# Six-rotor crop-spraying drone, 40 L

**Who and why**
- Spraying contractors and larger farms, for wet, steep or standing crops where a tractor can't go or does damage.
- They buy from dealers, who also train and repair. Worn parts must come off with hand tools.

**Flying and spraying**
- Carries and sprays 40 L (40 kg).
- Hovers 6 minutes with a full tank and a fifth of the battery left.
- With a charged battery, total thrust is at least 1.6 times the full take-off weight.
- Sprays up to 14 L/min in all. Drop size can be set in flight, whatever the flow.
- At 3 L/min in all, the outlets differ by no more than 10 %.
- Flies set lines by itself, follows the ground, notices obstacles ahead and sends the pilot a picture.

**Handling**
- Folds to 1.5 x 1.1 x 1.2 m for a pickup, by one person without tools.
- At most 40 kg with the tank empty and the battery out, so that two people can lift it.
- Filler rim no higher than 1.05 m; it takes a 25 mm hose.
- Stands ready to fly on a 15 degree slope, full or empty.

**Must fit**
- The plug-in battery that our dealers stock: 53.2 V, 30 Ah, 9.7 kg, 232 x 97 x 305 mm high, with slide rails on its narrow sides and blade contacts facing down. Changed without tools.

**Environment**
- Pesticide, liquid fertiliser and dust; hosed down after each day's work.

**Volume and cost**
- 300 a year. An upper-middle product: cost matters, but after reliability in the season.

**Shop**
- We assemble and test in-house, with a machine shop and a sheet-metal cell. The usual subcontractors cast, forge, stamp, weld, mould, print, laminate and coat; electronics houses supply boards and motors.

**Design reasoning**

**What 40 litres asks of each rotor**

I budget 36 kg for the machine. With 9.7 kg of battery and 40 kg of liquid it takes off at 85.7 kg, so each rotor holds 14.3 kg, or 140 N. The reserve of 1.6 asks 23 kg; I size for 25.5 kg, or 250 N. That thrust at an arm's end is the main load on tube, fold and frame.

**The battery sets the propeller**

On a 1,040 mm disc (0.85 m²), 140 N takes 140^1.5 / √(2 x 1.2 x 0.85) = 1.16 kW in the ideal case. At 71 % of ideal that is about 1.6 kW: 6.1 N m at 2,550 rpm. Six such rotors with 85 % efficient drives draw 6 x 1,630 / (0.85 x 53.2) = 216 A, so 24 Ah lasts 6.7 minutes. A 760 mm propeller would draw about 296 A and last 4.9 minutes. A much larger one would meet its neighbour: the closest axes are 1,100 mm apart, which leaves about 55 mm between the discs in plan.

A geared motor could be smaller, but adds teeth and lubricant in dust. I drive directly, with a flat motor 100 mm across, rated 6.5 N m and 12 N m at peak. Full thrust at 3,400 rpm needs about 11 N m. The upper 6002 bearing is pressed in against a lip that takes the thrust; the lower one slides on a spring washer.

Each blade weighs about 0.165 kg, centred 217 mm from the axis, so it pulls 0.165 x 0.217 x 356² = 4.5 kN. Its steel pin is held in a milled hub below and a plate above, in double shear. Neighbouring rotors turn opposite ways, so three propellers are of each hand.

**Sinking the tank between two beams**

On top of this frame, with its deck at 735 mm, a tank of about 1,050 cm² would put the rim near 1.13 m, above the limit. It would also cut the sideways tipping slope by about 3 degrees. Slung wholly below, its filler would lie under the deck. So the tank drops between two beams that stand 288 mm apart, and its wider head rests on them through rubber pads: 400 N / (2 x 18 x 224 mm²) = 0.05 MPa. The rim is at 915 mm. Two slotted keepers reach into pockets in its sides and hold it.

The battery slides down behind the tank in two grooved guides, and two turn-buttons keep it there. The liquid's centre lies about 40 mm forward and the battery's 154 mm aft, so the balance shifts only some 35 mm as the tank empties.

**Arms that must pass each other**

The hinge pins on one side stand about 480 mm apart, but each side arm reaches 848 mm from hinge to rotor. Folded level, front and rear arms would collide. I lean the hinges 16.5 degrees, so the front arms fold back and up and the rear arms forward and down. Lined clips take the side arms. The nose and tail arms fold onto a stop, and friction washers keep them there.

The tubes are carbon fibre, 40 mm outside and 37 inside. Where a side tube leaves its socket, 250 N x 770 mm / 1,683 mm³ gives 114 MPa. Aluminium of that size weighs 0.49 g/mm against 0.28.

A hinge with a side latch would leave the thrust's bending, 250 N x 0.848 m = 212 N m, to a tongue 18 mm high: about 12 kN at its edges. A sleeve that screws over the whole joint, M56 x 2, spreads it over 56 mm, about 3.8 kN, and draws the halves together on a cone. The price is about nine turns an arm.

**Getting the load into thin plates**

Each arm root sits in a bored block between 3 mm plates. Less the drive's weight, a side arm loads each plate with (250 - 27) N x 0.94 m / 0.06 m = 3.5 kN. Screws in clearance holes would slip, so two 5 mm spring pins in each face carry it, at 3,500 / (2 x 5 x 3) = 117 MPa in the plate, which yields at about 190.

**Flow apart from drop size**

From 3 to 14 L/min, a pressure nozzle needs (14/3)² = 22 times the pressure, and its drops change with it. A spinning disc sets drop size by speed alone. One hangs under each motor, where the downwash carries the spray and no boom has to fold. A rubber root lets its stem give way.

The end nozzles are about 100 mm higher than the others, a head of 1 kPa. A 1.8 mm orifice at each nozzle takes 12 kPa at 0.5 L/min, so height changes the flow by about 4 %. At 14 L/min it takes about 2.6 bar, and the anti-drip valve 0.3 bar more. Two 8 L/min pumps with 5 bar bypasses hang under the tank.

**Current among chemicals**

Full thrust draws about 520 A for seconds. The socket takes 300 A continuously and 600 A at peak, the fuse is 600 A, and short 16 x 4 mm copper bars lead to the tail board. A 25 mm² pair inside the left beam feeds a second board in the nose. Walls, sealant, grommets and cover gaskets close both bays; rubber bungs shut them off from the arms, and duckbills drain them. Hose manifolds stay outside, so only unbroken hose crosses a bay. Leads and 8 mm hoses run inside the arms, with twisted slack beyond each fold.

Such currents disturb a compass, so two satellite antennas give the heading. Obstacle and terrain radars hang on the front crossbar, and a camera under the nose.

**Processes for 300 a year**

- Plates are laser-cut. Beams, blocks and motor clamps are sawn from extrusions and milled; the clamps and the tube straps share one die. Fold parts and motor housings are turned.
- The tank is rotationally moulded in HDPE: one hollow piece in a simple mould. Its fittings are HDPE too, so they can be welded on.
- Covers are injection-moulded ASA, because their bosses and gasket ribs stand inside the shell. At 3,600 blades a year, moulding in glass-filled nylon is plain. Each blade is moulded over a core, to keep the thick root sound.
- Each skid is one 25 x 2 mm aluminium tube, bent soft, welded to its plates and then aged.
- Battery catches and thumb grips are small and are sintered from nylon, without a mould.

**Building and mending it**

Beams and blocks are pinned to the bottom plates first, and the walls are bedded between them. Skids follow, so that the frame stands; then fold roots, boards, decks, tank and pumps. Arms go on, then their drives, nozzles and propellers, and they plug in through the deck windows. Covers and battery come last. With the cover off, a board leaves through its window after plugs and screws are undone; in the nose the controller's tray comes off first. Motor and controller are soldered together, so a dealer changes them as one unit.

Each rubber foot is two halves, and two tapping screws hold each half to the skid. Glued, a worn foot would have to be cut off. The screws go in from the sides, where the ground can't wear their heads and their holes weaken the skid least. A clip liner is glued in, so it is changed with its clip, which two screws hold. The low clips' lock nuts are held with a flat spanner from below, in the 13 mm between beam and tank.

**Check against the brief**

- 40 L: not shown. 41.2 L to the brim as drawn leaves 3 %, which a rotational moulding's spread in size can use up; the mould has to be sized for the moulder's tolerance.
- Hover 6 minutes: 6.7 by sum; to be tested.
- Thrust 1.6: 1.78 by sum; to be tested. It needs an estimated 46.6 V, which a nearly flat battery won't give. In hover the motor has only 7 % of torque in hand, on an estimated load, so its winding's heat has to be worked out.
- 14 L/min, drop size, and 10 % between outlets: to be tested; valve spread adds to the 4 %. Beside the height, 10 % leaves 12 x (1.1² - 1) - 1 = 1.5 kPa, only 5 % of the valves' opening pressure, so they must be matched to that.
- Set lines, ground following, obstacles and picture: equipment fitted; to be tested.
- Folded size: about 1.31 x 0.95 x 1.05 m, an estimate to be tested.
- Folding without tools: met, but slow at some 54 turns. Only friction, in thread, cone and O-ring, keeps a sleeve tight, so it belongs on the pre-flight check. A positive lock is missed: each sleeve must also get a sprung catch that stops it backing off and is lifted by thumb. Its notches have to be worked out, so that it catches wherever the sleeve comes tight, and so has its room beside the folded arms. Arms must be folded in the set order with the battery in, or the machine can tip. Standing folded with the battery out is missed: the skids must become longer, with their feet further apart, and also be set wider, until it stands with the battery out whichever arms are folded; length and width have to be worked out from weighed arms, and must clear the folded arms and nozzles.
- 40 kg to lift: 36 kg by budget; to be weighed.
- Filler: met, rim at 915 mm, opening 176 x 72 mm.
- 15 degree slope: about 18 sideways and 17 lengthwise by estimate; to be tested.
- Battery: its 232 mm go between guides 233 mm apart, and it changes without tools. Its rails, shoulders and contacts are drawn by assumption; their sizes must be taken from the dealers' battery. There is no stop button on the aircraft: the pilot disarms by radio, and pulling the battery cuts the power. Turning propellers bar the way to it, so a second stop, apart from that radio, is still to be designed.
- Washing and chemicals: to be tested. The 6002 bearings are listed without seals, and must be ordered with them.
- Worn parts off with hand tools: met for blades, discs, pumps, drives and rubber feet, which are screwed on, and for the clip liners, which leave with their clips; missed for the metering valves, whose hoses are crimped on. They need a fastening that undoes with hand tools; that also takes a wider stem, which the crimp ferrule and the lead now almost fill. Hose nut, stem and boot have to be worked out together.
- Reliability in the season: not shown. Fatigue of blade roots, arm tubes, fold joints and pinned plates has to be worked out, then tested.
- Cost: not costed; that must be done for 300 a year before release.

The model that follows has none of the changes asked for above, and I won't release it without them.

design.py (build123d, millimetres) builds the pieces and their assembly, and ends with product, the parts list, where each made piece names the folder of its shop programs. Its other words: bodies: what moves as one, the first standing still; joins: how the copies of a body hold; joints: a tree, each at 0 in the pose drawn; stops: copies that meet at the end of a range; cables: drawn only; order: each copy with the way it comes from, and how far; show: about six seconds of the product at work; limbs: a latch, tab or flap that bends as part of its piece; carries: the load of its use; yearly: how many are made in a year; spec: the ratings, loads, sizes and flows of such a product; drives: what moves each axis; tools: tool points with their payload; balances: it walks, flies, swims or balances. Part 1 of 5:

FILE: design.py
"""Six-rotor crop-spraying drone, 40 L. The nose points to -y, the aircraft's left side is +x."""
import math
from bisect import bisect
from functools import cache

from build123d import *


# ---------------------------------------------------------------- layout
ARM_Z = 702                                   # height of the side arms
SIDE_MOTOR, SIDE_HEADING, SIDE_REACH = (1030, 570), 20.5, 848    # reach: fold pin to rotor axis
END_MOTOR, END_SLOPE, END_REACH = (957, 801), 8, 492             # y and z of the nose and tail motors
FOLD_ROLL = 16.5                              # front arms rise and rear arms drop as they fold
SIDE_FOLD, END_FOLD = 111, 118                # to the clip, and to the heel of the tongue
TUBE_D, TUBE_BORE, TUBE_END = 40, 37, 47
ARMS = {  # motor, heading, slope, reach, roll of the fold, sense of the rotor, angle of the blades to the arm
    "nose": ((0, -END_MOTOR[0], END_MOTOR[1]), -90, END_SLOPE, END_REACH, 180, -1, 89),
    "front left": ((SIDE_MOTOR[0], -SIDE_MOTOR[1], ARM_Z), -SIDE_HEADING, 0, SIDE_REACH, FOLD_ROLL, 1, 89),
    "rear left": ((*SIDE_MOTOR, ARM_Z), SIDE_HEADING, 0, SIDE_REACH, 180 + FOLD_ROLL, -1, 87),
    "tail": ((0, *END_MOTOR), 90, END_SLOPE, END_REACH, 0, 1, 89),
    "rear right": ((-SIDE_MOTOR[0], SIDE_MOTOR[1], ARM_Z), 180 - SIDE_HEADING, 0, SIDE_REACH, -FOLD_ROLL, -1, 88),
    "front right": ((-SIDE_MOTOR[0], -SIDE_MOTOR[1], ARM_Z), 180 + SIDE_HEADING, 0, SIDE_REACH, 180 - FOLD_ROLL, 1, 86),
}

# ---------------------------------------------------------------- standard sizes
PITCH = {3: 0.5, 4: 0.7, 5: 0.8, 6: 1.0}
TAP_DRILL = {3: 2.5, 4: 3.3, 5: 4.2, 6: 5.0}
CLEAR = {2: 2.4, 3: 3.4, 4: 4.5, 5: 5.5, 6: 6.6}
PILOT = 3.3                                   # for 4.2 tapping screws
LEAD_IN = 0.5

# ---------------------------------------------------------------- centre frame
FRAME_H, PLATE_T = 60, 3
FRAME_LOW, FRAME_HIGH = ARM_Z - FRAME_H / 2, ARM_Z + FRAME_H / 2
BELLY, DECK = FRAME_LOW - PLATE_T, FRAME_HIGH + PLATE_T
BEAM_X, BEAM_W, BEAM_WEB, BEAM_FLANGE = 154, 20, 2.5, 5
BEAM_IN, BEAM_OUT = BEAM_X - BEAM_W / 2, BEAM_X + BEAM_W / 2
BEAM_SCREWS, KEEPER_SCREWS = (140, 190), (-100, -50)
BEAM_PINS, SPRING_PIN = (156, 174), (5, 8)     # the pins take a flange's 3 kN in shear; the screws only hold the plate down
WINDOW_Y, WINDOW_L, WINDOW_H, WINDOW_R = 178, 30, 34, 6      # cable window in the beam's inner web
BLOCK_L, BLOCK_W, BLOCK_SCREW = 45, 72, (14, 30.5)
BLOCK_PINS, PIN_DEPTH = [(0, s * BLOCK_SCREW[1]) for s in (-1, 1)], 5.5      # two spring pins in each face take the arm's 3.5 kN in shear
BLOCK_AT = -90.5                              # middle of a block, from the fold pin
BOLT_BORE, BLOCK_TAP, END_TAP = 9, 13, 11
BOLT_HEAD, BOLT_SHIFT = 30.5, 9               # root bolts of left and right arms stand this far from it
END_BLOCK_Y, END_BLOCK_W, END_HUMP_W, END_HUMP_Z = (356, 397), 82, 60, 752
END_SCREWS = [(x, y) for x in (-35.5, 35.5) for y in (364, 391)]
END_PINS, CHIN_PINS = [(x, 372) for x, _ in END_SCREWS[::2]], [(x, 381) for x, _ in END_SCREWS[::2]]      # the lower ones in the flat
WALL_Y, WALL_FLANGE, WALL_T, WALL_SCREW = 206, 20, 2, (57, 217)
WALL_NOTCH, WALL_WAY, WALL_WAY_D, SEAM = 49, (118, 707), 28, 0.2       # notch for the bus bars; x and z of the grommets; gap for sealant
BAY_WALL_END, BAY_TAB = (END_BLOCK_W / 2, 360), (30, 46)
BODY_PLAN = [(151, 314), (146, 335), (92, 398), (34, 408)]        # rim of nose and tail
CHIN_Y, CHIN_ANGLE = 337, 18                  # the belly rises toward nose and tail
CHIN_SCREWS = [(x, y) for x, _ in END_SCREWS[::2] for y in (369, 393)]      # in the flat
DECK_PLAN = [(140, 306), (105, 330), (50, 358), (44, 398)]
NOSE_HORN = [(104, 200), (BEAM_IN, 158), (BEAM_IN, 130)]
TAIL_HORN = [(124, 205), (124, 126)]
COVER_SCREWS = [(118, 294), (72, 217)]        # a short one outside the bay, a long one in the cross wall's channel: no lead lies near either
DECK_WINDOW = {"nose": [(56, 228), (56, 323)], "tail": [(80, 236), (80, 304), (58, 330)]}      # plugs and board come out through it
LEAD_HOLE, LEAD_HOLE_D, LEAD_PITCH, ACCESS_D = (27, 316), 20, 5, 12
DRAINS, DRAIN_D = [(96, 240), (65, 311)], 10  # a duckbill in each corner of a bay's floor
HOSE_HOLES, HOSE_HOLE_D = [(74, 266), (-74, 266), (-28, 320)], 12
PUMP_LEAD_HOLE, PWM_D, PWM_PITCH = (48, 319), 3, 4       # in the nose
LINK_ANTENNAS, STUD_D = {"nose": (78, 291), "tail": (-78, 291)}, 12      # under the belly, on the aircraft's right
KEEPER_X, KEEPER_L, KEEPER_SLOT = 129, 72, 4
PAD_W, PAD_L, PAD_Y, PAD_T = 18, 224, -14, 6

# ---------------------------------------------------------------- fold joint: x along the arm, the pin at x = 0
PIN_Y, PIN_D, DOWEL_D, ROOT_BOLT_HOLE = 36, 6, 5, 5.1
SEAT_D, ROOT_D, ROOT_RING_D, ROOT_BORE = 50, 52, 57, 44
SEAT_PLAY = 0.05
SHANK_BORE, BUNG_X, BUNG_L, BUNG_BEAD = 42, -72, 12, 0.5       # the bung stands on the step between the root's bores
WEEP_X, WEEP_D = -57, 4                       # outboard of it; whichever way up the root lies, one hole drains the arm
POWER_D, SIGNAL_D, HOSE_D = 6, 3.5, 8
POWER_WAY, SIGNAL_WAY, HOSE_WAY = (5.3, 7), 12.5, -9.5         # y and z of leads and hose in the arm, clear of the bolt and the pin
LUG_R, LUG_H, SLOT_W, SLOT_END, SLOT_FLOOR = 10, 50, 20, -4, 26.5
FORK_FLARE = (5, 0.8)                         # the cheeks' lead-in for the washers: where it starts, and a side
LOCK_D, LOCK_PITCH, LOCK_FROM, MOUTH = 56, 2, 14, 32      # M56 x 2
RELIEF_D = 53
TONGUE_T, EYE_R, HEEL, TONGUE_NECK = 18, 9, 8.5, 12
SOCKET_RING_D, FLANGE_D, BARREL_D, SOCKET_BORE = 54, 53, 46, 30
CONE, SOCKET_FLOOR, SOCKET_END, DOWEL_X, GLUE_GAP = (38, 44), 36, 78, 60, 0.4      # a bond line of 0.2 round a tube of 40 +-0.2
TUBE_PIN_HOLE = 5.8                           # the pin floats 0.4 each way in the tube, and is bedded in the joint's epoxy
SLEEVE_D, SLEEVE_FROM, SLEEVE_TAPER, SLEEVE_TIP_D, SLEEVE_PLAY = 62, 13, 64, 51, 0.3
FLUTES, FLUTE_D, FLUTE_DEPTH, FLUTE_FROM = 8, 12, 1.5, 37
GRIP_SCREWS, GRIP = (44, 58), (48, 24, 15)
O_RING, RING_X, RING_GROOVE, RING_FLOOR = (43.5, 1.5), 73, 2, 43.7      # squeezed 13 %, it keeps the sleeve from shaking loose
FOLD_WASHER, WASHER_RECESS = (7, 15, 3), 1.6  # polyurethane, snug in the tongue's recesses and squeezed to 2.6: about 3 N m keeps a folded arm where it lies
EDGE_BREAK = 1                                # where the leads leave a bore
UNLOCK = 20                                   # the sleeve's travel off its thread

# ---------------------------------------------------------------- drive: origin on the tube's axis under the rotor
CLAMP_L, CLAMP_W, CLAMP_GAP, CLAMP_SCREW = 92, 61, 0.5, (30, 25.5)
RIB_W, WAIST_W, SADDLE_TOP, EAR_LOW, KEEL_W, KEEL_LOW = 14, 47, 23, -12, 28, -30
STRAP_L, WAY_D, HOSE_WAY_D, LAMP_TAP, CASE_TAP, CASE_NOTCH = 31, 28, 16, 7, 11, 5.5
ESC_X, ESC_L, ESC_BAND, ESC_ROOF, ESC_TOP, ESC_WALL = -104, 104, 41, 46, 52, 4
MOTOR_FOOT = SADDLE_TOP + PLATE_T
BASE_D, BASE_TOP, TOWER_D, TOWER_TOP = 94, 33, 42, 62
BASE_VENT_R, BASE_VENT_D, LEAD_NOTCH = 35, 12, 16
BEARING = (15, 20.4, 32, 9)                   # 6002: bore, inner ring, outside, width
LOWER_BEARING, UPPER_BEARING = 28, 50
WAVE_WASHER = (26.5, 31.5, 0.4)               # under the lower bearing's outer ring: bore, outside, strip
STATOR_D, STATOR_LOW, STATOR_H, SLOTS, POLES = 90, 39, 20, 36, 42
MOTOR_D, YOKE_BORE, YOKE_LOW, YOKE_TOP, MOTOR_TOP = 100, 96, 34.5, 66, 74
CAP_LOW, CAP_ROOF, CAP_RIM_D, CAP_HUB_D = 60, 70, 89, 40
VENTS, VENT_W, VENT_TOP = 18, 9, 69.5
SHAFT_HEAD, PILOT_D = (19, 2.5), 10
PRESS, RING_PRESS = 0.03, 0.09
SEAT_BORE, FLOAT_BORE = 31.98, 32.03          # the upper bearing is pressed in (N7), the lower one slides (F7)
LAMP_END, LAMP_WALL, LAMP_SCREW_Z, LAMP_BOARD_D, BOARD_T = 57, 2.5, -26.5, 39.4, 1.6

# ---------------------------------------------------------------- propeller, 41 inch
PIVOT_R, HUB_W, HUB_T, HUB_BLOCK, HUB_SCREW = 35, 34, 8, 35, (12, 9)     # four M4 on a circle of 30
BUSH_D, WASHER_T, ROOT_T, BLADE_PLAY = 12, 1, 12, 0.2
BLADE_END_PLAY = 0.4                          # room for the nylon eye to swell, so that the plate always seats on the pin's shoulder
BUSH_COLLAR, BUSH_SPIGOT, BUSH_TAP = (15, 1.5), (10, 2.8), 12      # the pivot is located in hub and plate
PIVOT_WASHER = (6.4, 18, 1.6)                 # DIN 9021 M6
BLADE_RING = (26, 1.8)                        # on the rim of the upper washer, squeezed to 1.4: it keeps a folded blade in place
HUB_TOP = MOTOR_TOP + HUB_T + ROOT_T + 2 * WASHER_T + BLADE_END_PLAY
BLADE = [  # along the blade, leading edge, trailing edge, pitch angle, thickness, rise, 0 oval to 1 airfoil
    (7, 14, -14, 0, 10, 0, 0), (26, 14, -14, 0, 10, 0, 0), (48, 19, -25, 11, 10, 0.5, 0.7), (72, 25, -43, 19, 10, 1, 1),
    (98, 27, -46, 19, 9.5, 2, 1), (170, 28, -39, 15, 8.5, 5, 1), (280, 27, -28, 11, 6.8, 9, 1), (400, 24, -17, 9, 4.6, 13, 1),
    (450, 20, -12, 8, 3.4, 15, 1), (485, 5, -9, 7, 1.8, 16, 1)]
BLADE_FOLD, GATE_FLAT, ROTOR_RPM = 100, 0.3, 3400
SPAR_SHARE, SPAR_END, SPAR_EYE = 0.42, 370, (28, 4.4)      # the first shot: its share of the thickness, its length, its eye
SPAR_CHORD = ((0.1, 0.9), (0.06, 0.68))       # its place in the chord, in the oval and in the airfoil
PIP_D, PIPS = 3, [(x, c) for x in (48, 145, 250, 330) for c in (0.22, 0.52)]       # they centre it in the second mould

# ---------------------------------------------------------------- nozzle
BOOT_SCREW, BOOT_FLANGE, COLLAR_D, COLLAR_LOW, BOOT_D, BOOT_LOW = 22.5, -34, 54, -46, 32, -74
STEM_D, STEM_BORE, STEM_TOP, STEM_LOW, BOOT_BORE = 18, 15, -48, -168, 13
STEM_GROOVE, BOOT_GRIP = (-51, -57, 16.8), 0.5         # top, foot and floor of the groove for the boot's rib; the boot's stretch
CAP_TOP, CAP_NECK, CAP_D, FLARE_FROM, SHROUD_D, SHROUD_LOW = -150, -156, 34, -200, 74, -219
RIM_D, RIM_Z, SHELL_T = 39, -168.5, 1.5                # the bead at the foot of the cone, and the wall below it
BODY_TOP, BODY_D, BODY_DRIP = -175, 27.6, 2            # the dry sleeve round the motor, and how far it hangs below it
SPRAY_MOTOR, SPRAY_SHAFT, DISC_D, DISC_LOW = (24, 42), 4, 60, -231
FEED_W, NOZZLE_WALL, SPRAY_SCREW_R = 3, 2, 6.5
STEM_SCREW_Z, SMALL_PILOT = -153, 1.8                  # two 2.2 tapping screws
LEAD_RING, RING_GLAND, TOWER_OUT = (3, 1.5), (6.6, 1.15), 9      # face seals on the body's roof, which the motor's screws squeeze 23 %
VALVE_D, VALVE_L, VALVE_STUD, BARB_L, ORIFICE_D = 8, 20, 10, 12, 1.8     # anti-drip valve with the metering orifice
FERRULE = (8.6, 10, 13)                                # as crimped on the hose: bore, outside, length

# ---------------------------------------------------------------- landing gear
SKID_D, SKID_WALL, SKID_X, SKID_LEAN = 25, 2, 231, 8
FOOT_D, FOOT_L, FOOT_Y = 42, 76, 210
FOOT_SCREWS, FOOT_SEAT = (-22, 22), 16.5      # along the skid from the foot's middle; the heads' seat, from the skid's axis
SKID_Z = FOOT_D / 2
LEG_CORNER, LEG_RAKE, LEG_BEND = {"front": -346, "rear": 340}, {"front": 12, "rear": 15}, 70
ARCH_H, ARCH_HALF, ARCH_ANGLE, ARCH_BEND = 103, 84, 65, 50
LEG_TOP, LEG_PLATE_T = 665.3, 8
BAR_D, BAR_WALL, BAR_Z, BAR_SHORT, BAR_SCREW, EAR_SCREW, BAR_HOLE = 16, 1.5, 373, 18, 33, -21, 4.2

# ---------------------------------------------------------------- tank and lid
TANK_WALL, TANK_FLOOR, TANK_SHOULDER, TANK_TOP, NECK_TOP = 3, 396, FRAME_HIGH + PAD_T, 888, 915       # 41.2 L to the brim
TANK_PLAN = [(32, -194, 20), (44, -190, 20), (85, -186, 28), (113, -176, 28), (141, -144, 28), (141, 65, 28), (42, 201, 28)]
TOE_TOP, SUMP, SUMP_RIM, TANK_BEVEL, OUTLET_D = 499, (0.7, 0.76), 427, (852, 16), 20
KEEPER_POCKET = (KEEPER_X, BELLY - 1.5, 680, KEEPER_L + 2)       # floor, ledge, top and length: it holds the tank down, sideways, and fore and aft
REAR_RIBS, RIB_DEPTH = (575, 655), 8          # they keep the full tank's wall off the battery
RECESSES = [  # the side of TANK_PLAN that it lies on, from and to along it, foot, top, depth
    (3, 8, 70, 503, 546, 4), (4, -24, 28, 503, 546, 4), (4, 126, 254, 618, 660, 5)]
LEVEL_MARKS, LEVEL_MARK = (789, 811), (18, 4, 0.6)
BARB_W, VENT_D, VENT_R = 16, 3, 4.5           # four vents round the valve's stem
TANK_HEAD = (178, -196, 100)                  # half width, front, rear
NECK, NECK_Y, NECK_R = (216, 112), -48, 24
OPENING, OPENING_R = (176, 72), 14
SUMP_Y, LEVEL_AT = -50, (50, -50)
TANK_BOSSES = [(x, SUMP_Y + y) for x in (-32, 32) for y in (-27, 27)]
BOSS_H, TANK_BOSS = 11, (11, 18, 2.5)         # stem, flange and its thickness
SUMP_NECK, SUMP_BORE = (34, 40, 2.5), 24.2    # as the bosses; it takes the outlet's spigot and O-ring
LID, LID_R, LID_LOW, LID_TOP, LID_WALL = (246, 140), 34, 899, 924, 3.2
LID_PIN, HINGE_W, LID_OPEN = (30, 906), 80, 110           # y and z of the pin
GASKET_T, GASKET = 8, (-8.5, -12.5)           # soft EPDM sponge, squeezed to 5.8 by about 100 N; its edges, from the neck's outline
INNER_RIM, INNER_RIM_LOW = (2, 4.6), 902      # a second, uncut wall behind the catch: its faces, from the neck's outline
LID_FRAME, LID_FRAME_LOW, LID_RIB_T = (160, 58), 895, 2.2      # a frame of ribs that hangs in the strainer
LID_RIB_X, RIM_TIES = 42, (17, 42, 82)        # x of its cross ribs, and of the ties between that wall and the skirt
PUMP_Y, PUMP_H, PUMP_SCREW = 65, 52, ((-56, -6), 16)
PUMP_PLATE_Z = TANK_FLOOR - BOSS_H - PLATE_T
PUMP_Z = PUMP_PLATE_Z - PUMP_H / 2
METER_X = -52

# ---------------------------------------------------------------- battery, clips, sensors, boards
BATTERY, BATTERY_Y, BATTERY_LOW = (232, 97, 305), 154, 505
GUIDE_Y, GUIDE_L, RAIL_Y, CATCH_AT = 128, 44, 130, (138, 142)
GUIDE_FLARE = (5, 12)                         # the grooves' lead-in, a side and deep
SOCKET_Y, SOCKET_SCREW = 215, 41
SOCKET_SCREWS = [(s * SOCKET_SCREW, SOCKET_Y) for s in (-1, 1)]
POST_Y, POST_D, BUS_BAR, TERMINAL, TERMINAL_TAP = 218, 12, (16, 4), (13, 10), 10       # from the socket's posts to the tail board
BAR_END, SOCKET_FOOT = 6.5, (205, 228)        # a bus bar's end, from its screw; the foot's front and rear
POLE_SLEEVE_D, POLE_PLAY, HOOD_WALL, HOOD_DROP, HOOD_L = 16, 0.2, 2, 10, 9       # it insulates a post in the deck, and its hood the bar's end
CLIP_BOLT_Z = 21
CLIPS = {"high": ("front left", 132, 114), "low": ("rear left", -174, -156)}     # the arm that it takes, its y, its bolts' y
CLIP_T, CLIP_R, CLIP_WEB, LINER_T, CLIP_FOOT, STRUT_W = 16, 27, 2.5, 3, 5, 18
ANTENNA_SCREW, ANTENNA_TAP = 13, 5
CAMERA_Y, CAMERA_Z, BRACKET_T = -324, 608, 2
CAMERA_SCREWS = [(x, -311) for x in (-8, 8)]
RADAR, RADAR_Y, RADAR_Z, RADAR_SCREW, RADAR_BOLT, TERRAIN_Y = (62, 58, 20), -288, 354, 19, 39, -240
BOARD, BOARD_Y, BOARD_Z, POWER_BOARD_T = (98, 80), 271, 694, 2.4               # distribution boards
BOARD_SCREWS = [(x, y) for x in (-42, 42) for y in (-3, 33)]
MOTOR_SOCKETS = [(37, -27, 0), (-37, -27, 180), (0, 28, 90)]
BATTERY_PADS, LINK_PADS = [(-15, -21), (15, -21)], [(0, -9), (0, 9)]       # the link's plus lies next to the battery's plus
SIGNAL_HEADERS = [(25, 0), (-25, 0), (-25, 24), (-25, 33), (25, -9), (-25, -9)]      # three arms, controller or tail light, two for the link
AUX_HEADERS = [(31, 18), (39, 18)]            # fused two-pole outlets
LINK_D, LUG_PALM, LUG_BARREL = 9, (13, 3), (10, 12, 28)       # 25 mm2; width and thickness; across, from and to
BUS_LOW = BOARD_Z + POWER_BOARD_T + TERMINAL[1]
POSTS = [(x, POST_Y) for x, _ in BATTERY_PADS]
MANIFOLD_Y = HOSE_HOLES[0][1]                 # under the belly, outside the bay
MANIFOLD_SCREWS = [(20, MANIFOLD_Y + y) for y in (-16, 16)]
BRIDGE_Y, BRIDGE_W, BRIDGE_H, BRIDGE_SCREW, TRAY = -262, 92, 64, (62, 18), (136, 50)
TRAY_TOP = DECK + PLATE_T

X, Y, Z = Vector(1, 0, 0), Vector(0, 1, 0), Vector(0, 0, 1)
UP = (Align.CENTER, Align.CENTER, Align.MIN)
CUT = Mode.SUBTRACT


# ================================================================ sketches and features that many pieces use
def sin(a): return math.sin(math.radians(a))
def cos(a): return math.cos(math.radians(a))
def tan(a): return math.tan(math.radians(a))
def polar(r, a): return (r * cos(a), r * sin(a))
def four(x, y): return [(i * x, j * y) for i in (-1, 1) for j in (-1, 1)]
def both(points): return [(s * x, y) for x, y in points for s in (-1, 1)]
def mirrored(half): return list(half) + [(-p[0], *p[1:]) for p in reversed(half) if p[0]]


def corners(points, r=0):
    """Each corner of a polygon as the start, middle and end of its rounding. A third number is that corner's radius; r rounds the others."""
    out = []
    for a, b, c in zip(points[-1:] + points[:-1], points, points[1:] + points[:1]):
        corner, radius = Vector(b[:2]), b[2] if len(b) > 2 else r
        u, v = (Vector(a[:2]) - corner).normalized(), (Vector(c[:2]) - corner).normalized()
        half = u.get_angle(v) / 2
        round_it = radius and half < 89.9
        out.append([corner + u * (radius / tan(half)), corner + (u + v).normalized() * (radius / sin(half) - radius), corner + v * (radius / tan(half))] if round_it else [corner])
    return out


def outline(points, plane=Plane.XY, r=0):
    """A closed sketch through the points, on the plane."""
    turns = corners(points, r)
    edges = [e for a, b in zip(turns, turns[1:] + turns[:1]) for e in ([Edge.make_three_point_arc(*a)] if a[1:] else []) + [Edge.make_line(a[-1], b[0])]]
    face = Face(Wire(edges))
    return plane * (face if face.normal_at().Z > 0 else -face)


def rounded(size, r, z, y=0, grow=0):
    """A level rectangle with round corners."""
    w, h = size[0] / 2 + grow, size[1] / 2 + grow
    return outline(mirrored([(w, y - h), (w, y + h)]), Plane.XY.offset(z), r + grow)


def block(x, y, z, mode=Mode.ADD):
    """A box between pairs of coordinates."""
    with Locations((sum(x) / 2, sum(y) / 2, sum(z) / 2)):
        Box(abs(x[1] - x[0]), abs(y[1] - y[0]), abs(z[1] - z[0]), mode=mode)


def rod(d, length, starts, along=Z, mode=Mode.ADD):
    with Locations([Plane(p, z_dir=along) for p in starts]):
        Cylinder(d / 2, length, align=UP, mode=mode)


def bore(d, depth, mouths, along=-Z):
    rod(d, depth, mouths, along, CUT)


def tapped(m, depth, mouths, along=-Z):
    """Blind threads, drilled three pitches deeper."""
    bore(m, depth, mouths, along)
    bore(TAP_DRILL[m], depth + 3 * PITCH[m], mouths, along)


def at_z(points, z): return [(x, y, z) for x, y in points]
def spin(profile, mode=Mode.ADD): revolve(outline(profile, Plane.XZ), Axis.Z, mode=mode)      # profile: (r, z)
def spin_x(profile, mode=Mode.ADD): revolve(outline(profile), Axis.X, mode=mode)              # profile: (x, r)


def between(rows, x):
    """The row at x, on curves through the given rows that never overshoot them."""
    rates = [[(v - u) / (b[0] - a[0]) for u, v in zip(a, b)] for a, b in zip(rows, rows[1:])]
    slopes = [rates[0], *([2 * p * q / (p + q) if p * q > 0 else 0 for p, q in zip(a, b)] for a, b in zip(rates, rates[1:])), rates[-1]]
    k = min(max(bisect([r[0] for r in rows], x) - 1, 0), len(rows) - 2)
    h = rows[k + 1][0] - rows[k][0]
    t = (x - rows[k][0]) / h
    return [(1 + 2 * t) * (1 - t) ** 2 * a + t * (1 - t) ** 2 * h * p + t * t * (3 - 2 * t) * b + t * t * (t - 1) * h * q
            for a, b, p, q in zip(rows[k], rows[k + 1], slopes[k], slopes[k + 1])]


def moved_in(points, by):
    """The corners of an anticlockwise polygon whose sides have moved inward."""
    out = []
    for a, b, c in zip(points[-1:] + points[:-1], points, points[1:] + points[:1]):
        m, n = [Z.cross(Vector(q[:2]) - Vector(p[:2])).normalized() for p, q in ((a, b), (b, c))]
        corner = Vector(b[:2]) + (m + n) * (by / (1 + m.dot(n)))
        out.append((corner.X, corner.Y, *[r - by * math.copysign(1, m.cross(n).Z) for r in b[2:]]))
    return out


# ================================================================ frames of the arms
def arm_frame(arm):
    motor, heading, slope = ARMS[arm][:3]
    return Pos(*motor) * Rot(0, 0, heading) * Rot(0, -slope, 0)


def root_frame(arm): return arm_frame(arm) * Pos(-ARMS[arm][3], 0, 0)
def fold_frame(arm): return root_frame(arm) * Rot(ARMS[arm][4], 0, 0)
def point(frame, *p): return (frame * Pos(*p)).position
def way(frame, v): return point(frame, *v) - frame.position
def side_of(arm): return 1 if "left" in arm else -1 if "right" in arm else 0
def bolt_station(side): return BLOCK_AT - side * BOLT_SHIFT


def on_block(u, v):
    """x and y of a point of the rear left arm block; the others are its mirror images."""
    p = point(root_frame("rear left"), BLOCK_AT + u, v, 0)
    return (p.X, p.Y)


BLOCK_HOLES = [on_block(u, v) for u, v in four(*BLOCK_SCREW)]
BLOCK_PIN_HOLES = [on_block(u, v) for u, v in BLOCK_PINS]
PLATE_PINS = both([(BEAM_X, y) for y in BEAM_PINS] + BLOCK_PIN_HOLES)
BEAM_END = on_block(0, -BLOCK_W / 2)[1] + (BEAM_X - on_block(0, -BLOCK_W / 2)[0]) * tan(SIDE_HEADING)
ANTENNA_AT = Vector(on_block(BLOCK_SCREW[0], 0)[0], -on_block(BLOCK_SCREW[0], 0)[1])
ANTENNA_HOLES = [on_block(BLOCK_SCREW[0], s * ANTENNA_SCREW) for s in (-1, 1)]
CHIN_AXIS = Axis((0, CHIN_Y, FRAME_LOW + PLATE_T), X)
CHIN = Pos(CHIN_AXIS.position) * Rot(CHIN_ANGLE, 0, 0) * Pos(-CHIN_AXIS.position)       # from the flat onto the bent plate


# ================================================================ centre frame
BEAM_TAPS = [s * y for y in BEAM_SCREWS for s in (-1, 1)] + list(KEEPER_SCREWS)
BEAM_PIN_HOLES = [s * y for y in BEAM_PINS for s in (-1, 1)]
BEAM_BOLTS = [(clip[2], z) for clip in CLIPS.values() for z in (-CLIP_BOLT_Z, CLIP_BOLT_Z)]


def beam_windows():
    with BuildSketch(Plane.YZ) as sk:
        with Locations((WINDOW_Y, 0), (-WINDOW_Y, 0)):
            RectangleRounded(WINDOW_L, WINDOW_H, WINDOW_R)
    return sk.sketch


@cache
def make_side_beam():
    """Extruded box, mitred to the arm blocks. Its inner web faces -x."""
    with BuildPart() as p:
        mitre = BEAM_W / 2 * tan(SIDE_HEADING)
        extrude(outline([(s * BEAM_W / 2, e * (BEAM_END + s * mitre)) for s, e in ((-1, -1), (1, -1), (1, 1), (-1, 1))]), FRAME_H / 2, both=True)
        Box(BEAM_W - 2 * BEAM_WEB, 3 * BEAM_END, FRAME_H - 2 * BEAM_FLANGE, mode=CUT)
        extrude(beam_windows(), -BEAM_W, mode=CUT)
        bore(4, FRAME_H, [(0, y, FRAME_H / 2) for y in BEAM_TAPS])
        bore(SPRING_PIN[0], FRAME_H, [(0, y, FRAME_H / 2) for y in BEAM_PIN_HOLES])
        bore(CLEAR[4], BEAM_W, [(BEAM_W / 2, y, z) for y, z in BEAM_BOLTS], -X)
    return p.part


def arm_block_section():
    """A rectangle with a round hole; the flanks are flat for the beam and the bolt."""
    with BuildSketch(Plane.YZ) as sk:
        RectangleRounded(BLOCK_W, FRAME_H, 1.5)
        Circle(SEAT_D / 2 - 1, mode=CUT)
    return sk.sketch


@cache
def make_arm_block():
    with BuildPart() as p:
        extrude(arm_block_section(), BLOCK_L / 2, both=True)
        bore(SEAT_D, BLOCK_L, [(-BLOCK_L / 2, 0, 0)], X)
        chamfer(p.edges().filter_by(GeomType.CIRCLE).filter_by(lambda e: e.radius > 20), LEAD_IN)
        for s in (-1, 1):
            tapped(5, BLOCK_TAP, at_z(four(*BLOCK_SCREW), s * FRAME_H / 2), Z * -s)
            bore(SPRING_PIN[0], PIN_DEPTH, at_z(BLOCK_PINS, s * FRAME_H / 2), Z * -s)
        tapped(3, ANTENNA_TAP, at_z(four(BLOCK_SCREW[0], ANTENNA_SCREW), -FRAME_H / 2), Z)
        bore(5, BLOCK_W / 2, [(BOLT_SHIFT, 0, 0)], Y)
        bore(CLEAR[5], BLOCK_W / 2, [(BOLT_SHIFT, 0, 0)], -Y)
        bore(BOLT_BORE, BLOCK_W / 2 - BOLT_HEAD, [(BOLT_SHIFT, -BLOCK_W / 2, 0)], Y)
    return p.part


END_BLOCK_LOW = FRAME_LOW + 4
CHIN_TAPS = [point(CHIN, x, y, FRAME_LOW) for x, y in CHIN_SCREWS]
CHIN_PIN_HOLES = [point(CHIN, x, y, FRAME_LOW) for x, y in CHIN_PINS]
END_BOLT = point(root_frame("tail"), BLOCK_AT, 0, 0)


def end_block_section():
    half = [(END_BLOCK_W / 2, END_BLOCK_LOW), (END_BLOCK_W / 2, FRAME_HIGH), (END_HUMP_W / 2, FRAME_HIGH, 0.4), (END_HUMP_W / 2, END_HUMP_Z, 14)]
    return outline(mirrored(half), Plane.XZ.offset(-END_BLOCK_Y[1]), 1)


@cache
def make_end_block():
    """Holds the tail arm at its slope; turned round, the nose arm."""
    with BuildPart() as p:
        extrude(end_block_section(), END_BLOCK_Y[1] - END_BLOCK_Y[0])
        bore(SEAT_D, 2 * BLOCK_L, [point(root_frame("tail"), BLOCK_AT - BLOCK_L, 0, 0)], way(root_frame("tail"), X))
        split(bisect_by=Plane(CHIN_TAPS[0], z_dir=way(CHIN, Z)))
        tapped(5, END_TAP, CHIN_TAPS, way(CHIN, Z))
        tapped(5, END_TAP, at_z(END_SCREWS, FRAME_HIGH))
        bore(SPRING_PIN[0], PIN_DEPTH, CHIN_PIN_HOLES, way(CHIN, Z))
        bore(SPRING_PIN[0], PIN_DEPTH, at_z(END_PINS, FRAME_HIGH))
        bore(5, END_BLOCK_W / 2, [END_BOLT], -X)
        bore(CLEAR[5], END_BLOCK_W / 2, [END_BOLT], X)
        bore(BOLT_BORE, END_BLOCK_W / 2 - BOLT_HEAD, [END_BOLT + X * END_BLOCK_W / 2], -X)
    return p.part


BLOCK_FACE = on_block(-BLOCK_L / 2, 0)
WALL_HALF = BLOCK_FACE[0] + (BLOCK_FACE[1] - WALL_Y) * tan(SIDE_HEADING) - SEAM
WALL_WAYS = both([(WALL_WAY[0], ARM_Z - WALL_WAY[1])])
def in_flange(at, side): return [(s * at[0], side * FRAME_H / 2, at[1] - WALL_Y) for s in (-1, 1)]
def wall_notch(): return outline(mirrored([(WALL_NOTCH, WALL_T + 0.5, 4.5), (WALL_NOTCH, WALL_FLANGE + 10)]), Plane.XZ)


@cache
def make_cross_wall():
    """Channel between the plates, open toward +z and mitred to the arm blocks; it closes a bay toward tank and battery. Its top flange is at -y."""
    with BuildPart() as p:
        extrude(outline(mirrored([(WALL_HALF, 0), (WALL_HALF - WALL_FLANGE * tan(SIDE_HEADING), WALL_FLANGE)]), Plane.XZ), FRAME_H / 2, both=True)
        block((-WALL_HALF, WALL_HALF), (WALL_T - FRAME_H / 2, FRAME_H / 2 - WALL_T), (WALL_T, WALL_FLANGE), CUT)
        extrude(wall_notch(), FRAME_H, mode=CUT)
        bore(WALL_WAY_D, WALL_T, at_z(WALL_WAYS, 0), Z)
        bore(PILOT, FRAME_H, in_flange(WALL_SCREW, 1), -Y)
        bore(CLEAR[5], FRAME_H, in_flange(COVER_SCREWS[1], 1), -Y)
    return p.part


BAY_WALL_FROM = Vector(on_block(2 - BLOCK_L / 2, BLOCK_W / 2))
BAY_WALL_RUN = Vector(BAY_WALL_END) - BAY_WALL_FROM
BAY_WALL = Plane(BAY_WALL_FROM, x_dir=BAY_WALL_RUN, z_dir=BAY_WALL_RUN.cross(Z))          # its inner face, on the left at the tail


@cache
def make_bay_wall():
    """Closes a bay from arm block to end block. Its tabs stand in both plates, and its foot follows the belly."""
    long, slope = BAY_WALL_RUN.length, BAY_WALL.x_dir.Y
    crease = (CHIN_Y - BAY_WALL_FROM.Y) / slope - PLATE_T * BAY_WALL.z_dir.Y / slope
    start, end = BAY_TAB
    with BuildPart() as p:
        extrude(outline([(0, FRAME_LOW), (start, FRAME_LOW), (start, BELLY), (end, BELLY), (end, FRAME_LOW), (crease, FRAME_LOW), (long, FRAME_LOW + (long - crease) * slope * tan(CHIN_ANGLE)),
                         (long, FRAME_HIGH), (end, FRAME_HIGH), (end, DECK), (start, DECK), (start, FRAME_HIGH), (0, FRAME_HIGH)]), PLATE_T)
    return p.part


def tab_slots():
    slot = [BAY_WALL.from_local_coords((u, 0, w)) for u, w in ((BAY_TAB[0] - SEAM, -SEAM), (BAY_TAB[1] + SEAM, -SEAM), (BAY_TAB[1] + SEAM, PLATE_T + SEAM), (BAY_TAB[0] - SEAM, PLATE_T + SEAM))]
    return [outline([(s * q.X, q.Y) for q in slot]) for s in (-1, 1)]


SKID_PLANE = Plane((SKID_X, 0, SKID_Z), x_dir=Y, z_dir=(cos(SKID_LEAN), 0, sin(SKID_LEAN)))


def on_leg(leg, z):
    """The point of a left leg's axis at height z, in the skid's own plane."""
    v = (z - SKID_Z) / cos(SKID_LEAN)
    return (LEG_CORNER[leg] - math.copysign(v * tan(LEG_RAKE[leg]), LEG_CORNER[leg]), v)


def leg_point(leg, z): return SKID_PLANE.from_local_coords(on_leg(leg, z))


# A leg plate shares screws with the block and the beam above it.
LEG_SCREWS = {"front": {5: BLOCK_HOLES[1:], 4: [(BEAM_X, BEAM_SCREWS[1])], "own": []},
              "rear": {5: BLOCK_HOLES[::2], 4: [(BEAM_X, BEAM_SCREWS[0])], "own": [(131, 189)]}}
LEG_PLATE = {"front": [(122, 196), (148, 181), (BEAM_OUT - 3, 181), (184, 215), (159, 284), (118, 269)],
             "rear": [(122, 152), (146, 131), (BEAM_OUT, 131), (BEAM_OUT, 198), (185, 213), (179, 228), (142, 215), (122, 194)]}
LEG_OF = {"nose": "front", "tail": "rear"}


def plate_outline(end, top):
    """Drawn as it lies at the tail; the nose plates are turned round."""
    horn = NOSE_HORN if end == "nose" else TAIL_HORN
    corner = [(BEAM_OUT, horn[-1][1]), (BEAM_OUT, 200), on_block(BLOCK_L / 2, -BLOCK_W / 2), on_block(BLOCK_L / 2, BLOCK_W / 2)]
    fork = [(END_HUMP_W / 2 + 0.3, DECK_PLAN[-1][1]), (END_HUMP_W / 2 + 0.3, END_BLOCK_Y[0] - 2, 1.5)]
    belly = [(x, y if y < CHIN_Y else CHIN_Y + (y - CHIN_Y - PLATE_T * sin(CHIN_ANGLE)) / cos(CHIN_ANGLE)) for x, y in BODY_PLAN]
    return mirrored(horn + corner + (DECK_PLAN + fork if top else belly))


def plate_holes(end, top):
    """Diameter: centres. Holes at a screw's own diameter are tapped."""
    hidden = [] if top or end == "tail" else [BLOCK_HOLES[0]]
    holes = {CLEAR[5]: both([h for h in BLOCK_HOLES if h not in hidden] + COVER_SCREWS[not top:]) + (END_SCREWS if top else CHIN_SCREWS),
             CLEAR[4]: both([(BEAM_X, y) for y in BEAM_SCREWS] + [WALL_SCREW]), SPRING_PIN[0]: PLATE_PINS + (END_PINS if top else CHIN_PINS)}
    if top and end == "nose":
        holes[CLEAR[3]] = both(ANTENNA_HOLES)
        holes[3] = [(x, y - BRIDGE_Y) for x, y in four(*BRIDGE_SCREW)]
    if top and end == "tail":
        holes[CLEAR[5]] += both([CATCH_AT])
        holes[CLEAR[4]] += SOCKET_SCREWS
        holes[POLE_SLEEVE_D + POLE_PLAY] = POSTS
    if not top:
        holes[CLEAR[3]] = [(x, BOARD_Y + y) for x, y in BOARD_SCREWS]
        holes[3] = MANIFOLD_SCREWS
        for d, centres in ((LEAD_HOLE_D, [LEAD_HOLE]), (HOSE_HOLE_D, HOSE_HOLES + [PUMP_LEAD_HOLE] * (end == "nose")), (STUD_D + 0.5, [LINK_ANTENNAS[end]]),
                           (ACCESS_D, both(COVER_SCREWS[:1])), (DRAIN_D, both(DRAINS))):
            holes[d] = holes.get(d, []) + centres
        holes[CLEAR[4]] += both(LEG_SCREWS[LEG_OF[end]]["own"]) + ([(x, -y) for x, y in CAMERA_SCREWS] if end == "nose" else [])
    return holes


def flat_plate(end, top):
    with BuildPart() as p:
        extrude(outline(plate_outline(end, top), r=2), PLATE_T)
        for d, centres in plate_holes(end, top).items():
            bore(d, PLATE_T, at_z(centres, PLATE_T))
        extrude(tab_slots(), PLATE_T, mode=CUT)
        if top:
            extrude(outline(mirrored(DECK_WINDOW[end]), r=8), PLATE_T, mode=CUT)
    return p.part


def bottom_plate(end):
    crease, axis = Plane((0, CHIN_Y, 0), z_dir=Y), CHIN_AXIS.located(Pos(0, 0, -BELLY))
    with BuildPart() as p:
        add(flat_plate(end, False))
        chin = split(bisect_by=crease, mode=Mode.PRIVATE)
        split(bisect_by=crease, keep=Keep.BOTTOM)
        revolve(p.faces().sort_by(Axis.Y)[-1], axis, CHIN_ANGLE)
        add(chin.rotate(axis, CHIN_ANGLE))
    return p.part


def make_nose_top_plate(): return flat_plate("nose", True)
def make_nose_bottom_plate(): return bottom_plate("nose")
def make_tail_top_plate(): return flat_plate("tail", True)
def make_tail_bottom_plate(): return bottom_plate("tail")


# ================================================================ covers, drawn as they lie at the tail
COVER_WALL, COVER_DRAFT, COVER_LOW, NOTCH_Z, NOTCH_Y, ARM_NOTCH = 2.5, 1.5, FRAME_LOW + 1, DECK + 4.5, 314, (31.5, 758)
COVER_START = {"nose": (138, 201), "tail": (146, 228)}           # half width and y of the wall toward the tank
ROOF_X = (112, 168)
ROOF = {  # y; half width and height of the hump's top, and of its foot; the roof's height at each of ROOF_X
    "nose": [(190, 33, 833, 54, 803, 787, 748), (260, 33, 832, 57, 804, 790, 752), (308, 34, 830, 60, 803, 789, 753), (320, 34, 827, 60, 801, 787, 752), (345, 35, 811, 61, 787, 776, 744),
             (380, 37, 787, 60, 764, 754, 728), (418, 40, 760, 58, 741, 727, 706)],
    "tail": [(215, 36, 788, 56, 783, 781, 764), (320, 36, 787, 56, 782, 779, 762), (345, 36, 783, 56, 777, 771, 753), (380, 37, 774, 57, 764, 754, 734), (418, 39, 764, 58, 749, 735, 713)]}
ROOF_SECTIONS, EAVE_R = 19, 6
BOSS_D, INSERT, INSERT_HOLE, EAR_TOP = 12, (6, 10), 5.94, DECK + 19      # heat-set M5 inserts; the bosses stand on the deck and set the gasket's squeeze
RIB_FROM, RIB_TO, RIB_T = 290, (46, 353), 1.6       # from the flanks round the window: with the rim it closes the gasket's loop
COVER_GASKET = (6, 6, 3.5)                    # closed-cell sponge, squeezed to 4.5: width, height, its middle from the cover's outline
COAX_Y, COAX_NOTCH = 244, (2.4, 4.4)          # the antenna leads leave through the nose's rim, set in silicone


def cover_plan(end):
    return mirrored([(*COVER_START[end], 12), *[(x, y, 22) for x, y in BODY_PLAN]])


def roof_section(end, y, wall):
    _, top, high, foot, low, shoulder, edge = between(ROOF[end], y)
    fall = between(ROOF[end], y + 1)[4] - low
    arch = mirrored([(ROOF_X[1], 600), (ROOF_X[1], edge), (ROOF_X[0], shoulder, 90), (foot, low, 9), (top, high, 11)])
    return outline(moved_in(arch, wall * math.hypot(1, 0.9 * fall)), Plane.XZ.offset(-y))


@cache
def cover_body(end, wall=0):
    """The cover's outside, or with a wall the room in it."""
    first, last = ROOF[end][0][0], ROOF[end][-1][0]
    with BuildPart() as p:
        loft([roof_section(end, first + (last - first) * k / ROOF_SECTIONS, wall) for k in range(ROOF_SECTIONS + 1)])
        skirt = [outline(moved_in(cover_plan(end), wall + (z - COVER_LOW) * tan(COVER_DRAFT)), Plane.XY.offset(z)) for z in (COVER_LOW - wall, 840)]
        loft(skirt, ruled=True, mode=Mode.INTERSECT)
        roof = p.faces().filter_by(lambda f: f.bounding_box().min.Z > COVER_LOW + 1)
        fillet([e for e in roof.edges() if sum(e in f.edges() for f in roof) == 1], EAVE_R - wall)
    return p.part


@cache
def cover_notches(end):
    """What the rim leaves free for the arms, the blocks, the gasket, the rising belly and the antenna leads."""
    with BuildPart() as p:
        extrude(outline([(CHIN_Y, 640), (450, 640), (450, COVER_LOW + (450 - CHIN_Y) * tan(CHIN_ANGLE)), (CHIN_Y, COVER_LOW)], Plane.YZ), 200, both=True)
        extrude(outline([(150, 640), (NOTCH_Y + 4, 640), (NOTCH_Y, NOTCH_Z, 4), (150, NOTCH_Z)], Plane.YZ), 200, both=True)
        extrude(outline(mirrored([(ARM_NOTCH[0] + 3, 640), (*ARM_NOTCH, 8)]), Plane.XZ.offset(-450)), 54)
        if end == "nose":
            block((-200, 200), (COAX_Y - COAX_NOTCH[0] / 2, COAX_Y + COAX_NOTCH[0] / 2), (DECK, NOTCH_Z + COAX_NOTCH[1]))
    return p.part


def seal_line(end):
    """The middle of the gasket: under the rim along the tank and the flanks, then under the rib."""
    corner, (x, y, _) = moved_in(cover_plan(end), COVER_GASKET[2])[:2]
    return mirrored([corner, (corner[0] + (x - corner[0]) * (RIB_FROM - corner[1]) / (y - corner[1]), RIB_FROM, 5), (*RIB_TO, 8)])


def cover_gasket(end):
    wide, high, _ = COVER_GASKET
    with BuildPart() as p:
        extrude(outline(moved_in(seal_line(end), -wide / 2)), high)
        extrude(outline(moved_in(seal_line(end), wide / 2)), high, mode=CUT)
    return p.part


def make_nose_gasket(): return cover_gasket("nose")
def make_tail_gasket(): return cover_gasket("tail")
def boss_places(end): return both(COVER_SCREWS if end == "nose" else COVER_SCREWS[:1])


def insert_holes(places, deep):
    with BuildPart() as p:
        rod(INSERT_HOLE, INSERT[1] + 1, at_z(places, DECK))
        with Locations(at_z(places, DECK + INSERT[1] + 1)):
            Cone(2.9, 2.9 - deep * tan(0.6), deep, align=UP)
    return p.part


@cache
def cover_bosses(end):
    """The bosses and the rib."""
    flank, far = [Vector(q[:2]) for q in seal_line(end)[1:3]]
    beyond = flank + (flank - far) * 0.4
    run = mirrored([(beyond.X, 100), (beyond.X, beyond.Y), (*RIB_TO, 8)])
    with BuildPart() as p:
        for s, mode in ((-1, Mode.ADD), (1, CUT)):
            loft([outline(moved_in(run, s * (RIB_T / 2 + (z - NOTCH_Z) * tan(0.5))), Plane.XY.offset(z)) for z in (NOTCH_Z, 840)], ruled=True, mode=mode)
        with Locations(at_z(boss_places(end), DECK)):
            Cone(BOSS_D / 2 - 0.5, BOSS_D / 2 + 0.2, 70, align=UP)
        add(cover_body(end, COVER_WALL / 2), mode=Mode.INTERSECT)
        with BuildPart(mode=CUT):       # cored up to the roof
            add(insert_holes(boss_places(end), 59))
            add(cover_body(end, COVER_WALL), mode=Mode.INTERSECT)
    return p.part

@cache
def cover_ears():
    """The tail's wall stands behind the battery socket, so its two long screws go into ears."""
    x, y = COVER_SCREWS[1]
    wall = COVER_START["tail"][1] + (NOTCH_Z - COVER_LOW) * tan(COVER_DRAFT) + COVER_WALL / 2
    with BuildPart() as p:
        rod(BOSS_D - 1, NOTCH_Z - DECK, [(x, y, DECK)])
        with Locations((x, y, NOTCH_Z)):
            Cone(BOSS_D / 2, BOSS_D / 2 - 0.3, EAR_TOP - NOTCH_Z, align=UP)
        for s in (-1, 1):
            extrude(Pos(x + s * 3.8, 0) * rounded((2.4, wall - y), 0.5, NOTCH_Z, (wall + y) / 2), EAR_TOP - NOTCH_Z - 1, taper=1)
        mirror(about=Plane.YZ)
    return p.part


def ear_holes(): return insert_holes(both(COVER_SCREWS[1:]), 5)


def cover(end):
    with BuildPart() as p:
        add(cover_body(end))
        add(cover_body(end, COVER_WALL), mode=CUT)
        add(cover_notches(end), mode=CUT)
        add(cover_bosses(end))
        if end == "tail":
            add(cover_ears())
            add(ear_holes(), mode=CUT)
    return p.part


def make_nose_cover(): return cover("nose")
def make_tail_cover(): return cover("tail")


# ================================================================ tank and lid
def side_profile(points, wall, plane): return outline(moved_in(points, wall), plane)


@cache
def tank_body(wall=0):
    """The tank's outside, or with a wall the room in it."""
    half, front, rear = TANK_HEAD
    side = TANK_PLAN[4][0]
    head = lambda z, inset: rounded((2 * half, rear - front), 28, z, (front + rear) / 2, -inset - wall)
    plan = lambda z, k=(1, 1), inset=wall: side_profile([(x * k[0], y * k[1], r) for x, y, r in mirrored(TANK_PLAN)], inset, Plane.XY.offset(z))
    flare = [plan(TANK_SHOULDER + wall * sin(a), inset=wall * cos(a)) for a in (0, 35, 70)] + [plan(TANK_SHOULDER + 1.1 * wall, inset=wall * cos(70))]       # the wall runs round the shoulder's corner
    floor, ledge, roof, long = KEEPER_POCKET
    ends = [sum(KEEPER_SCREWS) / 2 + s * long / 2 for s in (-1, 1)]
    pocket = lambda x, rise, draft, grow: side_profile([(ends[0] - draft, ledge - draft, 2), (ends[1] + draft, ledge - draft, 2), (ends[1] + draft, roof + rise, 5), (ends[0] - draft, roof + rise, 5)], -grow, Plane.YZ.offset(x))
    ribs = [q for z in REAR_RIBS[::-1] for q in ((rear - 2, z + 16, 12), (rear - 2 - RIB_DEPTH, z + 7, 8), (rear - 2 - RIB_DEPTH, z - 7, 8), (rear - 2, z - 16, 12))]
    bay = [(300, TOE_TOP), (300, 800), (rear - 2, 800), *ribs, (rear - 2, TOE_TOP, 8)]
    with BuildPart() as p:
        loft([plan(TANK_FLOOR + wall, SUMP, wall / 4), plan(SUMP_RIM + 0.6 * wall), plan(TANK_SHOULDER + 15)], ruled=True)
        fillet(p.edges().filter_by(Plane.XY).group_by(Axis.Z)[1], 16 - wall)
        extrude(side_profile(bay, -wall, Plane.YZ), 300, both=True, mode=CUT)
        fillet(p.edges(Select.NEW).filter_by(lambda e: e.bounding_box().min.Z < TANK_SHOULDER), 6 - wall)
        if wall:
            with BuildPart():
                loft(flare, ruled=True)
                block((-half, half), (front + 7, rear - 7), (TANK_SHOULDER, TANK_TOP), Mode.INTERSECT)
        with BuildPart(mode=CUT):
            loft([*[pocket(floor - wall * cos(a), 0, 0, wall * sin(a)) for a in ((0, 45, 90) if wall else (0,))], pocket(side + 2, 8, 0.4, wall)], ruled=True)
            for k, start, end, z0, z1, deep in RECESSES:
                corner, along = Vector(TANK_PLAN[k][:2]), Vector(TANK_PLAN[k + 1][:2]) - Vector(TANK_PLAN[k][:2])
                face, box = Plane(corner, x_dir=along, z_dir=along.cross(Z)), [(start, z0, 8), (end, z0, 8), (end, z1, 8), (start, z1, 8)]
                loft([side_profile(box, -grow - wall * 0.41, face.offset(out - wall)) for out, grow in ((-deep, 0), (2, deep + 2))], ruled=True)
            mirror(about=Plane.YZ)
        mouths = p.edges(Select.NEW).filter_by(lambda e: e.center().Y < 0 and ledge - 5 < e.center().Z < TANK_SHOULDER and abs(abs(e.center().X) - side + wall) < 0.01)
        fillet(mouths, 3 - wall / 3)
        with BuildPart() as top:
            loft([head(TANK_SHOULDER + wall, 0), head(TANK_BEVEL[0] - wall / 6, 0), head(TANK_TOP - wall, TANK_BEVEL[1] - wall * 0.3)], ruled=True)
            fillet(top.edges().group_by(Axis.Z)[-1] + top.edges().group_by(Axis.Z)[0], 7 - wall)
            extrude(rounded(NECK, NECK_R, TANK_TOP - 10, NECK_Y, -wall), NECK_TOP - wall - TANK_TOP + 10)
            fillet(top.edges().group_by(Axis.Z)[-1], 6 - wall)
            fillet(top.faces().filter_by(Plane.XY).sort_by(Axis.Z)[-2].inner_wires()[0].edges(), 3 + wall)
        if not wall:
            with BuildSketch(Plane.YZ.offset(half), Plane.YZ.offset(LEVEL_MARK[2] - half)):
                with Locations([(0, z) for z in LEVEL_MARKS]):
                    SlotOverall(*LEVEL_MARK[:2])
            extrude(amount=-LEVEL_MARK[2], mode=CUT)
    return p.part


@cache
def make_tank():
    with BuildPart() as p:
        add(tank_body())
        add(tank_body(TANK_WALL), mode=CUT)
        extrude(rounded(OPENING, OPENING_R, NECK_TOP, NECK_Y), -2 * TANK_WALL, mode=CUT)
        bore(OUTLET_D, 2 * TANK_WALL, [(0, SUMP_Y, TANK_FLOOR)], Z)
    return p.part


def welded_boss(hole, stem, flange, rim):
    """Hot-plate welded under the tank."""
    with BuildPart() as p:
        spin([(hole / 2 + LEAD_IN, 0), (stem / 2, 0), (stem / 2, BOSS_H - rim), (flange / 2, BOSS_H - rim), (flange / 2, BOSS_H), (hole / 2, BOSS_H), (hole / 2, LEAD_IN)])
    return p.part


def make_tank_boss(): return welded_boss(PILOT, *TANK_BOSS)
def make_sump_neck(): return welded_boss(SUMP_BORE, *SUMP_NECK)


LID_SEAT = LID_TOP - LID_WALL
LID_FRONT = NECK_Y - LID[1] / 2
CATCH_W, CATCH_T, CATCH_LOW, BARB_Z, BARB = 26, 2.2, TANK_TOP + 2.5, TANK_TOP + 7, 2.6
BARB_HOOK, LIP, LIP_Z = 10, 10, TANK_TOP + 15       # the barb is undercut, so the gasket draws it in; a finger goes under the lip
EAR_T, LID_PIN_HOLE, LID_EAR_HOLE = 4, 3.9, 4.2


@cache
def lid_body(wall=0):
    with BuildPart() as p:
        loft([rounded(LID, LID_R, z, NECK_Y, -wall - (z - LID_LOW) * tan(2)) for z in (LID_LOW - wall, LID_TOP - 2 - wall)], ruled=True)
        fillet(p.edges().group_by(Axis.Z)[-1], 8 - wall)
        loft([rounded(LID, LID_R, z - wall, NECK_Y, -inset - wall * 0.41) for z, inset in ((LID_TOP - 3, 14), (LID_TOP, 17))], ruled=True)
    return p.part


@cache
def lid_ribs():
    """They carry the gasket's push from the corners to the one catch and the two ears."""
    root, half = LID_SEAT + 1, LID_RIB_T / 2
    def drawn(size, r, grow, lean, low): return [rounded(size, r, z, NECK_Y, grow + lean * (root - z) * tan(0.5)) for z in (low, root)]
    with BuildPart() as p:
        for size, r, faces, low in ((NECK, NECK_R, INNER_RIM, INNER_RIM_LOW), (LID_FRAME, 10, (-half, half), LID_FRAME_LOW)):
            with BuildPart():
                loft(drawn(size, r, faces[1], -1, low), ruled=True)
                loft(drawn(size, r, faces[0], 1, low), ruled=True, mode=CUT)
        extrude([Pos(at) * rounded((LID_RIB_T, LID_FRAME[1]), 0, root) for at in both([(LID_RIB_X, NECK_Y)])], LID_FRAME_LOW + 1 - root, taper=0.5)
        near, far = NECK[1] / 2 + sum(INNER_RIM) / 2, LID[1] / 2 - LID_WALL / 2
        extrude([Pos(at) * rounded((LID_RIB_T, far - near), 0, root, NECK_Y) for x in RIM_TIES for at in four(x, (near + far) / 2)], INNER_RIM_LOW + 1 - root, taper=0.5)
        with BuildPart(mode=CUT):       # they end inside the wall
            extrude(rounded(LID, LID_R, INNER_RIM_LOW, NECK_Y), LID_TOP - INNER_RIM_LOW)
            add(lid_body(LID_WALL / 2), mode=CUT)
    return p.part


@cache
def lid_moulding():
    with BuildPart() as p:
        add(lid_body())
        add(lid_body(LID_WALL), mode=CUT)
        add(lid_ribs())
        for edges in ((GASKET[0] + 1.3, GASKET[0] - 0.2), (GASKET[1] + 0.2, GASKET[1] - 1.3)):       # two ribs pinch the gasket
            extrude(rounded(NECK, NECK_R, LID_SEAT + 1, NECK_Y, edges[0]) - rounded(NECK, NECK_R, LID_SEAT + 1, NECK_Y, edges[1]), -4)
        # the catch is a tongue of the skirt, with its barb under a window
        extrude(outline([(LID_FRONT - 1, LID_TOP), (LID_FRONT + 9, LID_TOP), (LID_FRONT + 9, LID_LOW - 1), (LID_FRONT - 1, LID_LOW - 1)], Plane.YZ), CATCH_W / 2 + 2, both=True, mode=CUT)
        tip = BARB_Z + BARB * tan(BARB_HOOK)
        tongue = [(LID_FRONT + 0.2, CATCH_LOW), (LID_FRONT + CATCH_T, CATCH_LOW), (LID_FRONT + CATCH_T + BARB, tip - 1), (LID_FRONT + CATCH_T + BARB, tip), (LID_FRONT + CATCH_T, BARB_Z),
                  (LID_FRONT + CATCH_T + 0.4, LID_TOP - 2 - LID_WALL), (LID_FRONT + 10, LID_TOP - 2 - LID_WALL), (LID_FRONT + 10, LID_TOP - 2),
                  (LID_FRONT + 0.5, LID_TOP - 2, 2), (LID_FRONT, LIP_Z + 2.6), (LID_FRONT - LIP, LIP_Z + 2), (LID_FRONT - LIP, LIP_Z), (LID_FRONT, LIP_Z)]
        extrude(outline(tongue, Plane.YZ), CATCH_W / 2, both=True)
        window = [(LID_FRONT + CATCH_T, BARB_Z), (LID_FRONT + 7, BARB_Z + (7 - CATCH_T) * tan(BARB_HOOK)), (LID_FRONT + 7, LID_TOP), (LID_FRONT + CATCH_T - 0.2, LID_TOP)]
        extrude(outline(window, Plane.YZ), BARB_W / 2, both=True, mode=CUT)
        for s in (-1, 1):
            block((s * BARB_W / 2, s * (CATCH_W / 2 + 1)), (LID_FRONT + CATCH_T, LID_FRONT + 7), (CATCH_LOW - 1, BARB_Z + 1), CUT)
        rear = NECK_Y + LID[1] / 2
        ear = [(rear - 2, LID_LOW), (rear + 13.5, LID_LOW), (rear + 13.2, LID_PIN[1] + 5.5, 5), (rear - 2, LID_PIN[1] + 5.5)]
        with BuildPart():
            extrude(outline(ear, Plane.YZ), HINGE_W, both=True)
            extrude([Pos(s * (HINGE_W / 2 + 0.3 + EAR_T / 2)) * rounded((EAR_T, 40), 1, LID_LOW, rear) for s in (-1, 1)], 20, taper=1, mode=Mode.INTERSECT)
        bore(VENT_D, LID_WALL, [(x, NECK_Y + y, LID_TOP) for x, y in [(0, 0), *[polar(VENT_R, a) for a in range(0, 360, 90)]]])
    return p.part


def make_lid():
    with BuildPart() as p:
        add(lid_moulding())
        bore(LID_EAR_HOLE, 2 * HINGE_W, [(-HINGE_W, *LID_PIN)], X)
    return p.part


NECK_FRONT = NECK_Y - NECK[1] / 2
HOOK_TIP, HOOK_ROOT = LID_FRONT + CATCH_T + 0.6, NECK_FRONT - 4
def hook_line(y): return (y, BARB_Z + (y - LID_FRONT - CATCH_T) * tan(BARB_HOOK))


LID_KEEPER = [(HOOK_ROOT, TANK_TOP), (NECK_FRONT - 3, TANK_TOP), (NECK_FRONT, TANK_TOP + 3), (NECK_FRONT, BARB_Z + 6), (HOOK_TIP + 2.4, BARB_Z + 6), (HOOK_TIP, BARB_Z + 2), hook_line(HOOK_TIP), (*hook_line(HOOK_ROOT), 4.2)]
KEEPER_W, KNUCKLE_W = 22, 14
KNUCKLE = [(LID_PIN[0] - 6, TANK_TOP), (LID_PIN[0] + 7.6, TANK_TOP), (LID_PIN[0] + 7.6, LID_PIN[1] + 6.2), (LID_PIN[0] - 6, LID_PIN[1] + 6.2, 6)]


@cache
def make_catch_keeper():
    with BuildPart() as p:
        extrude(outline(LID_KEEPER, Plane.YZ), KEEPER_W / 2, both=True)
    return p.part
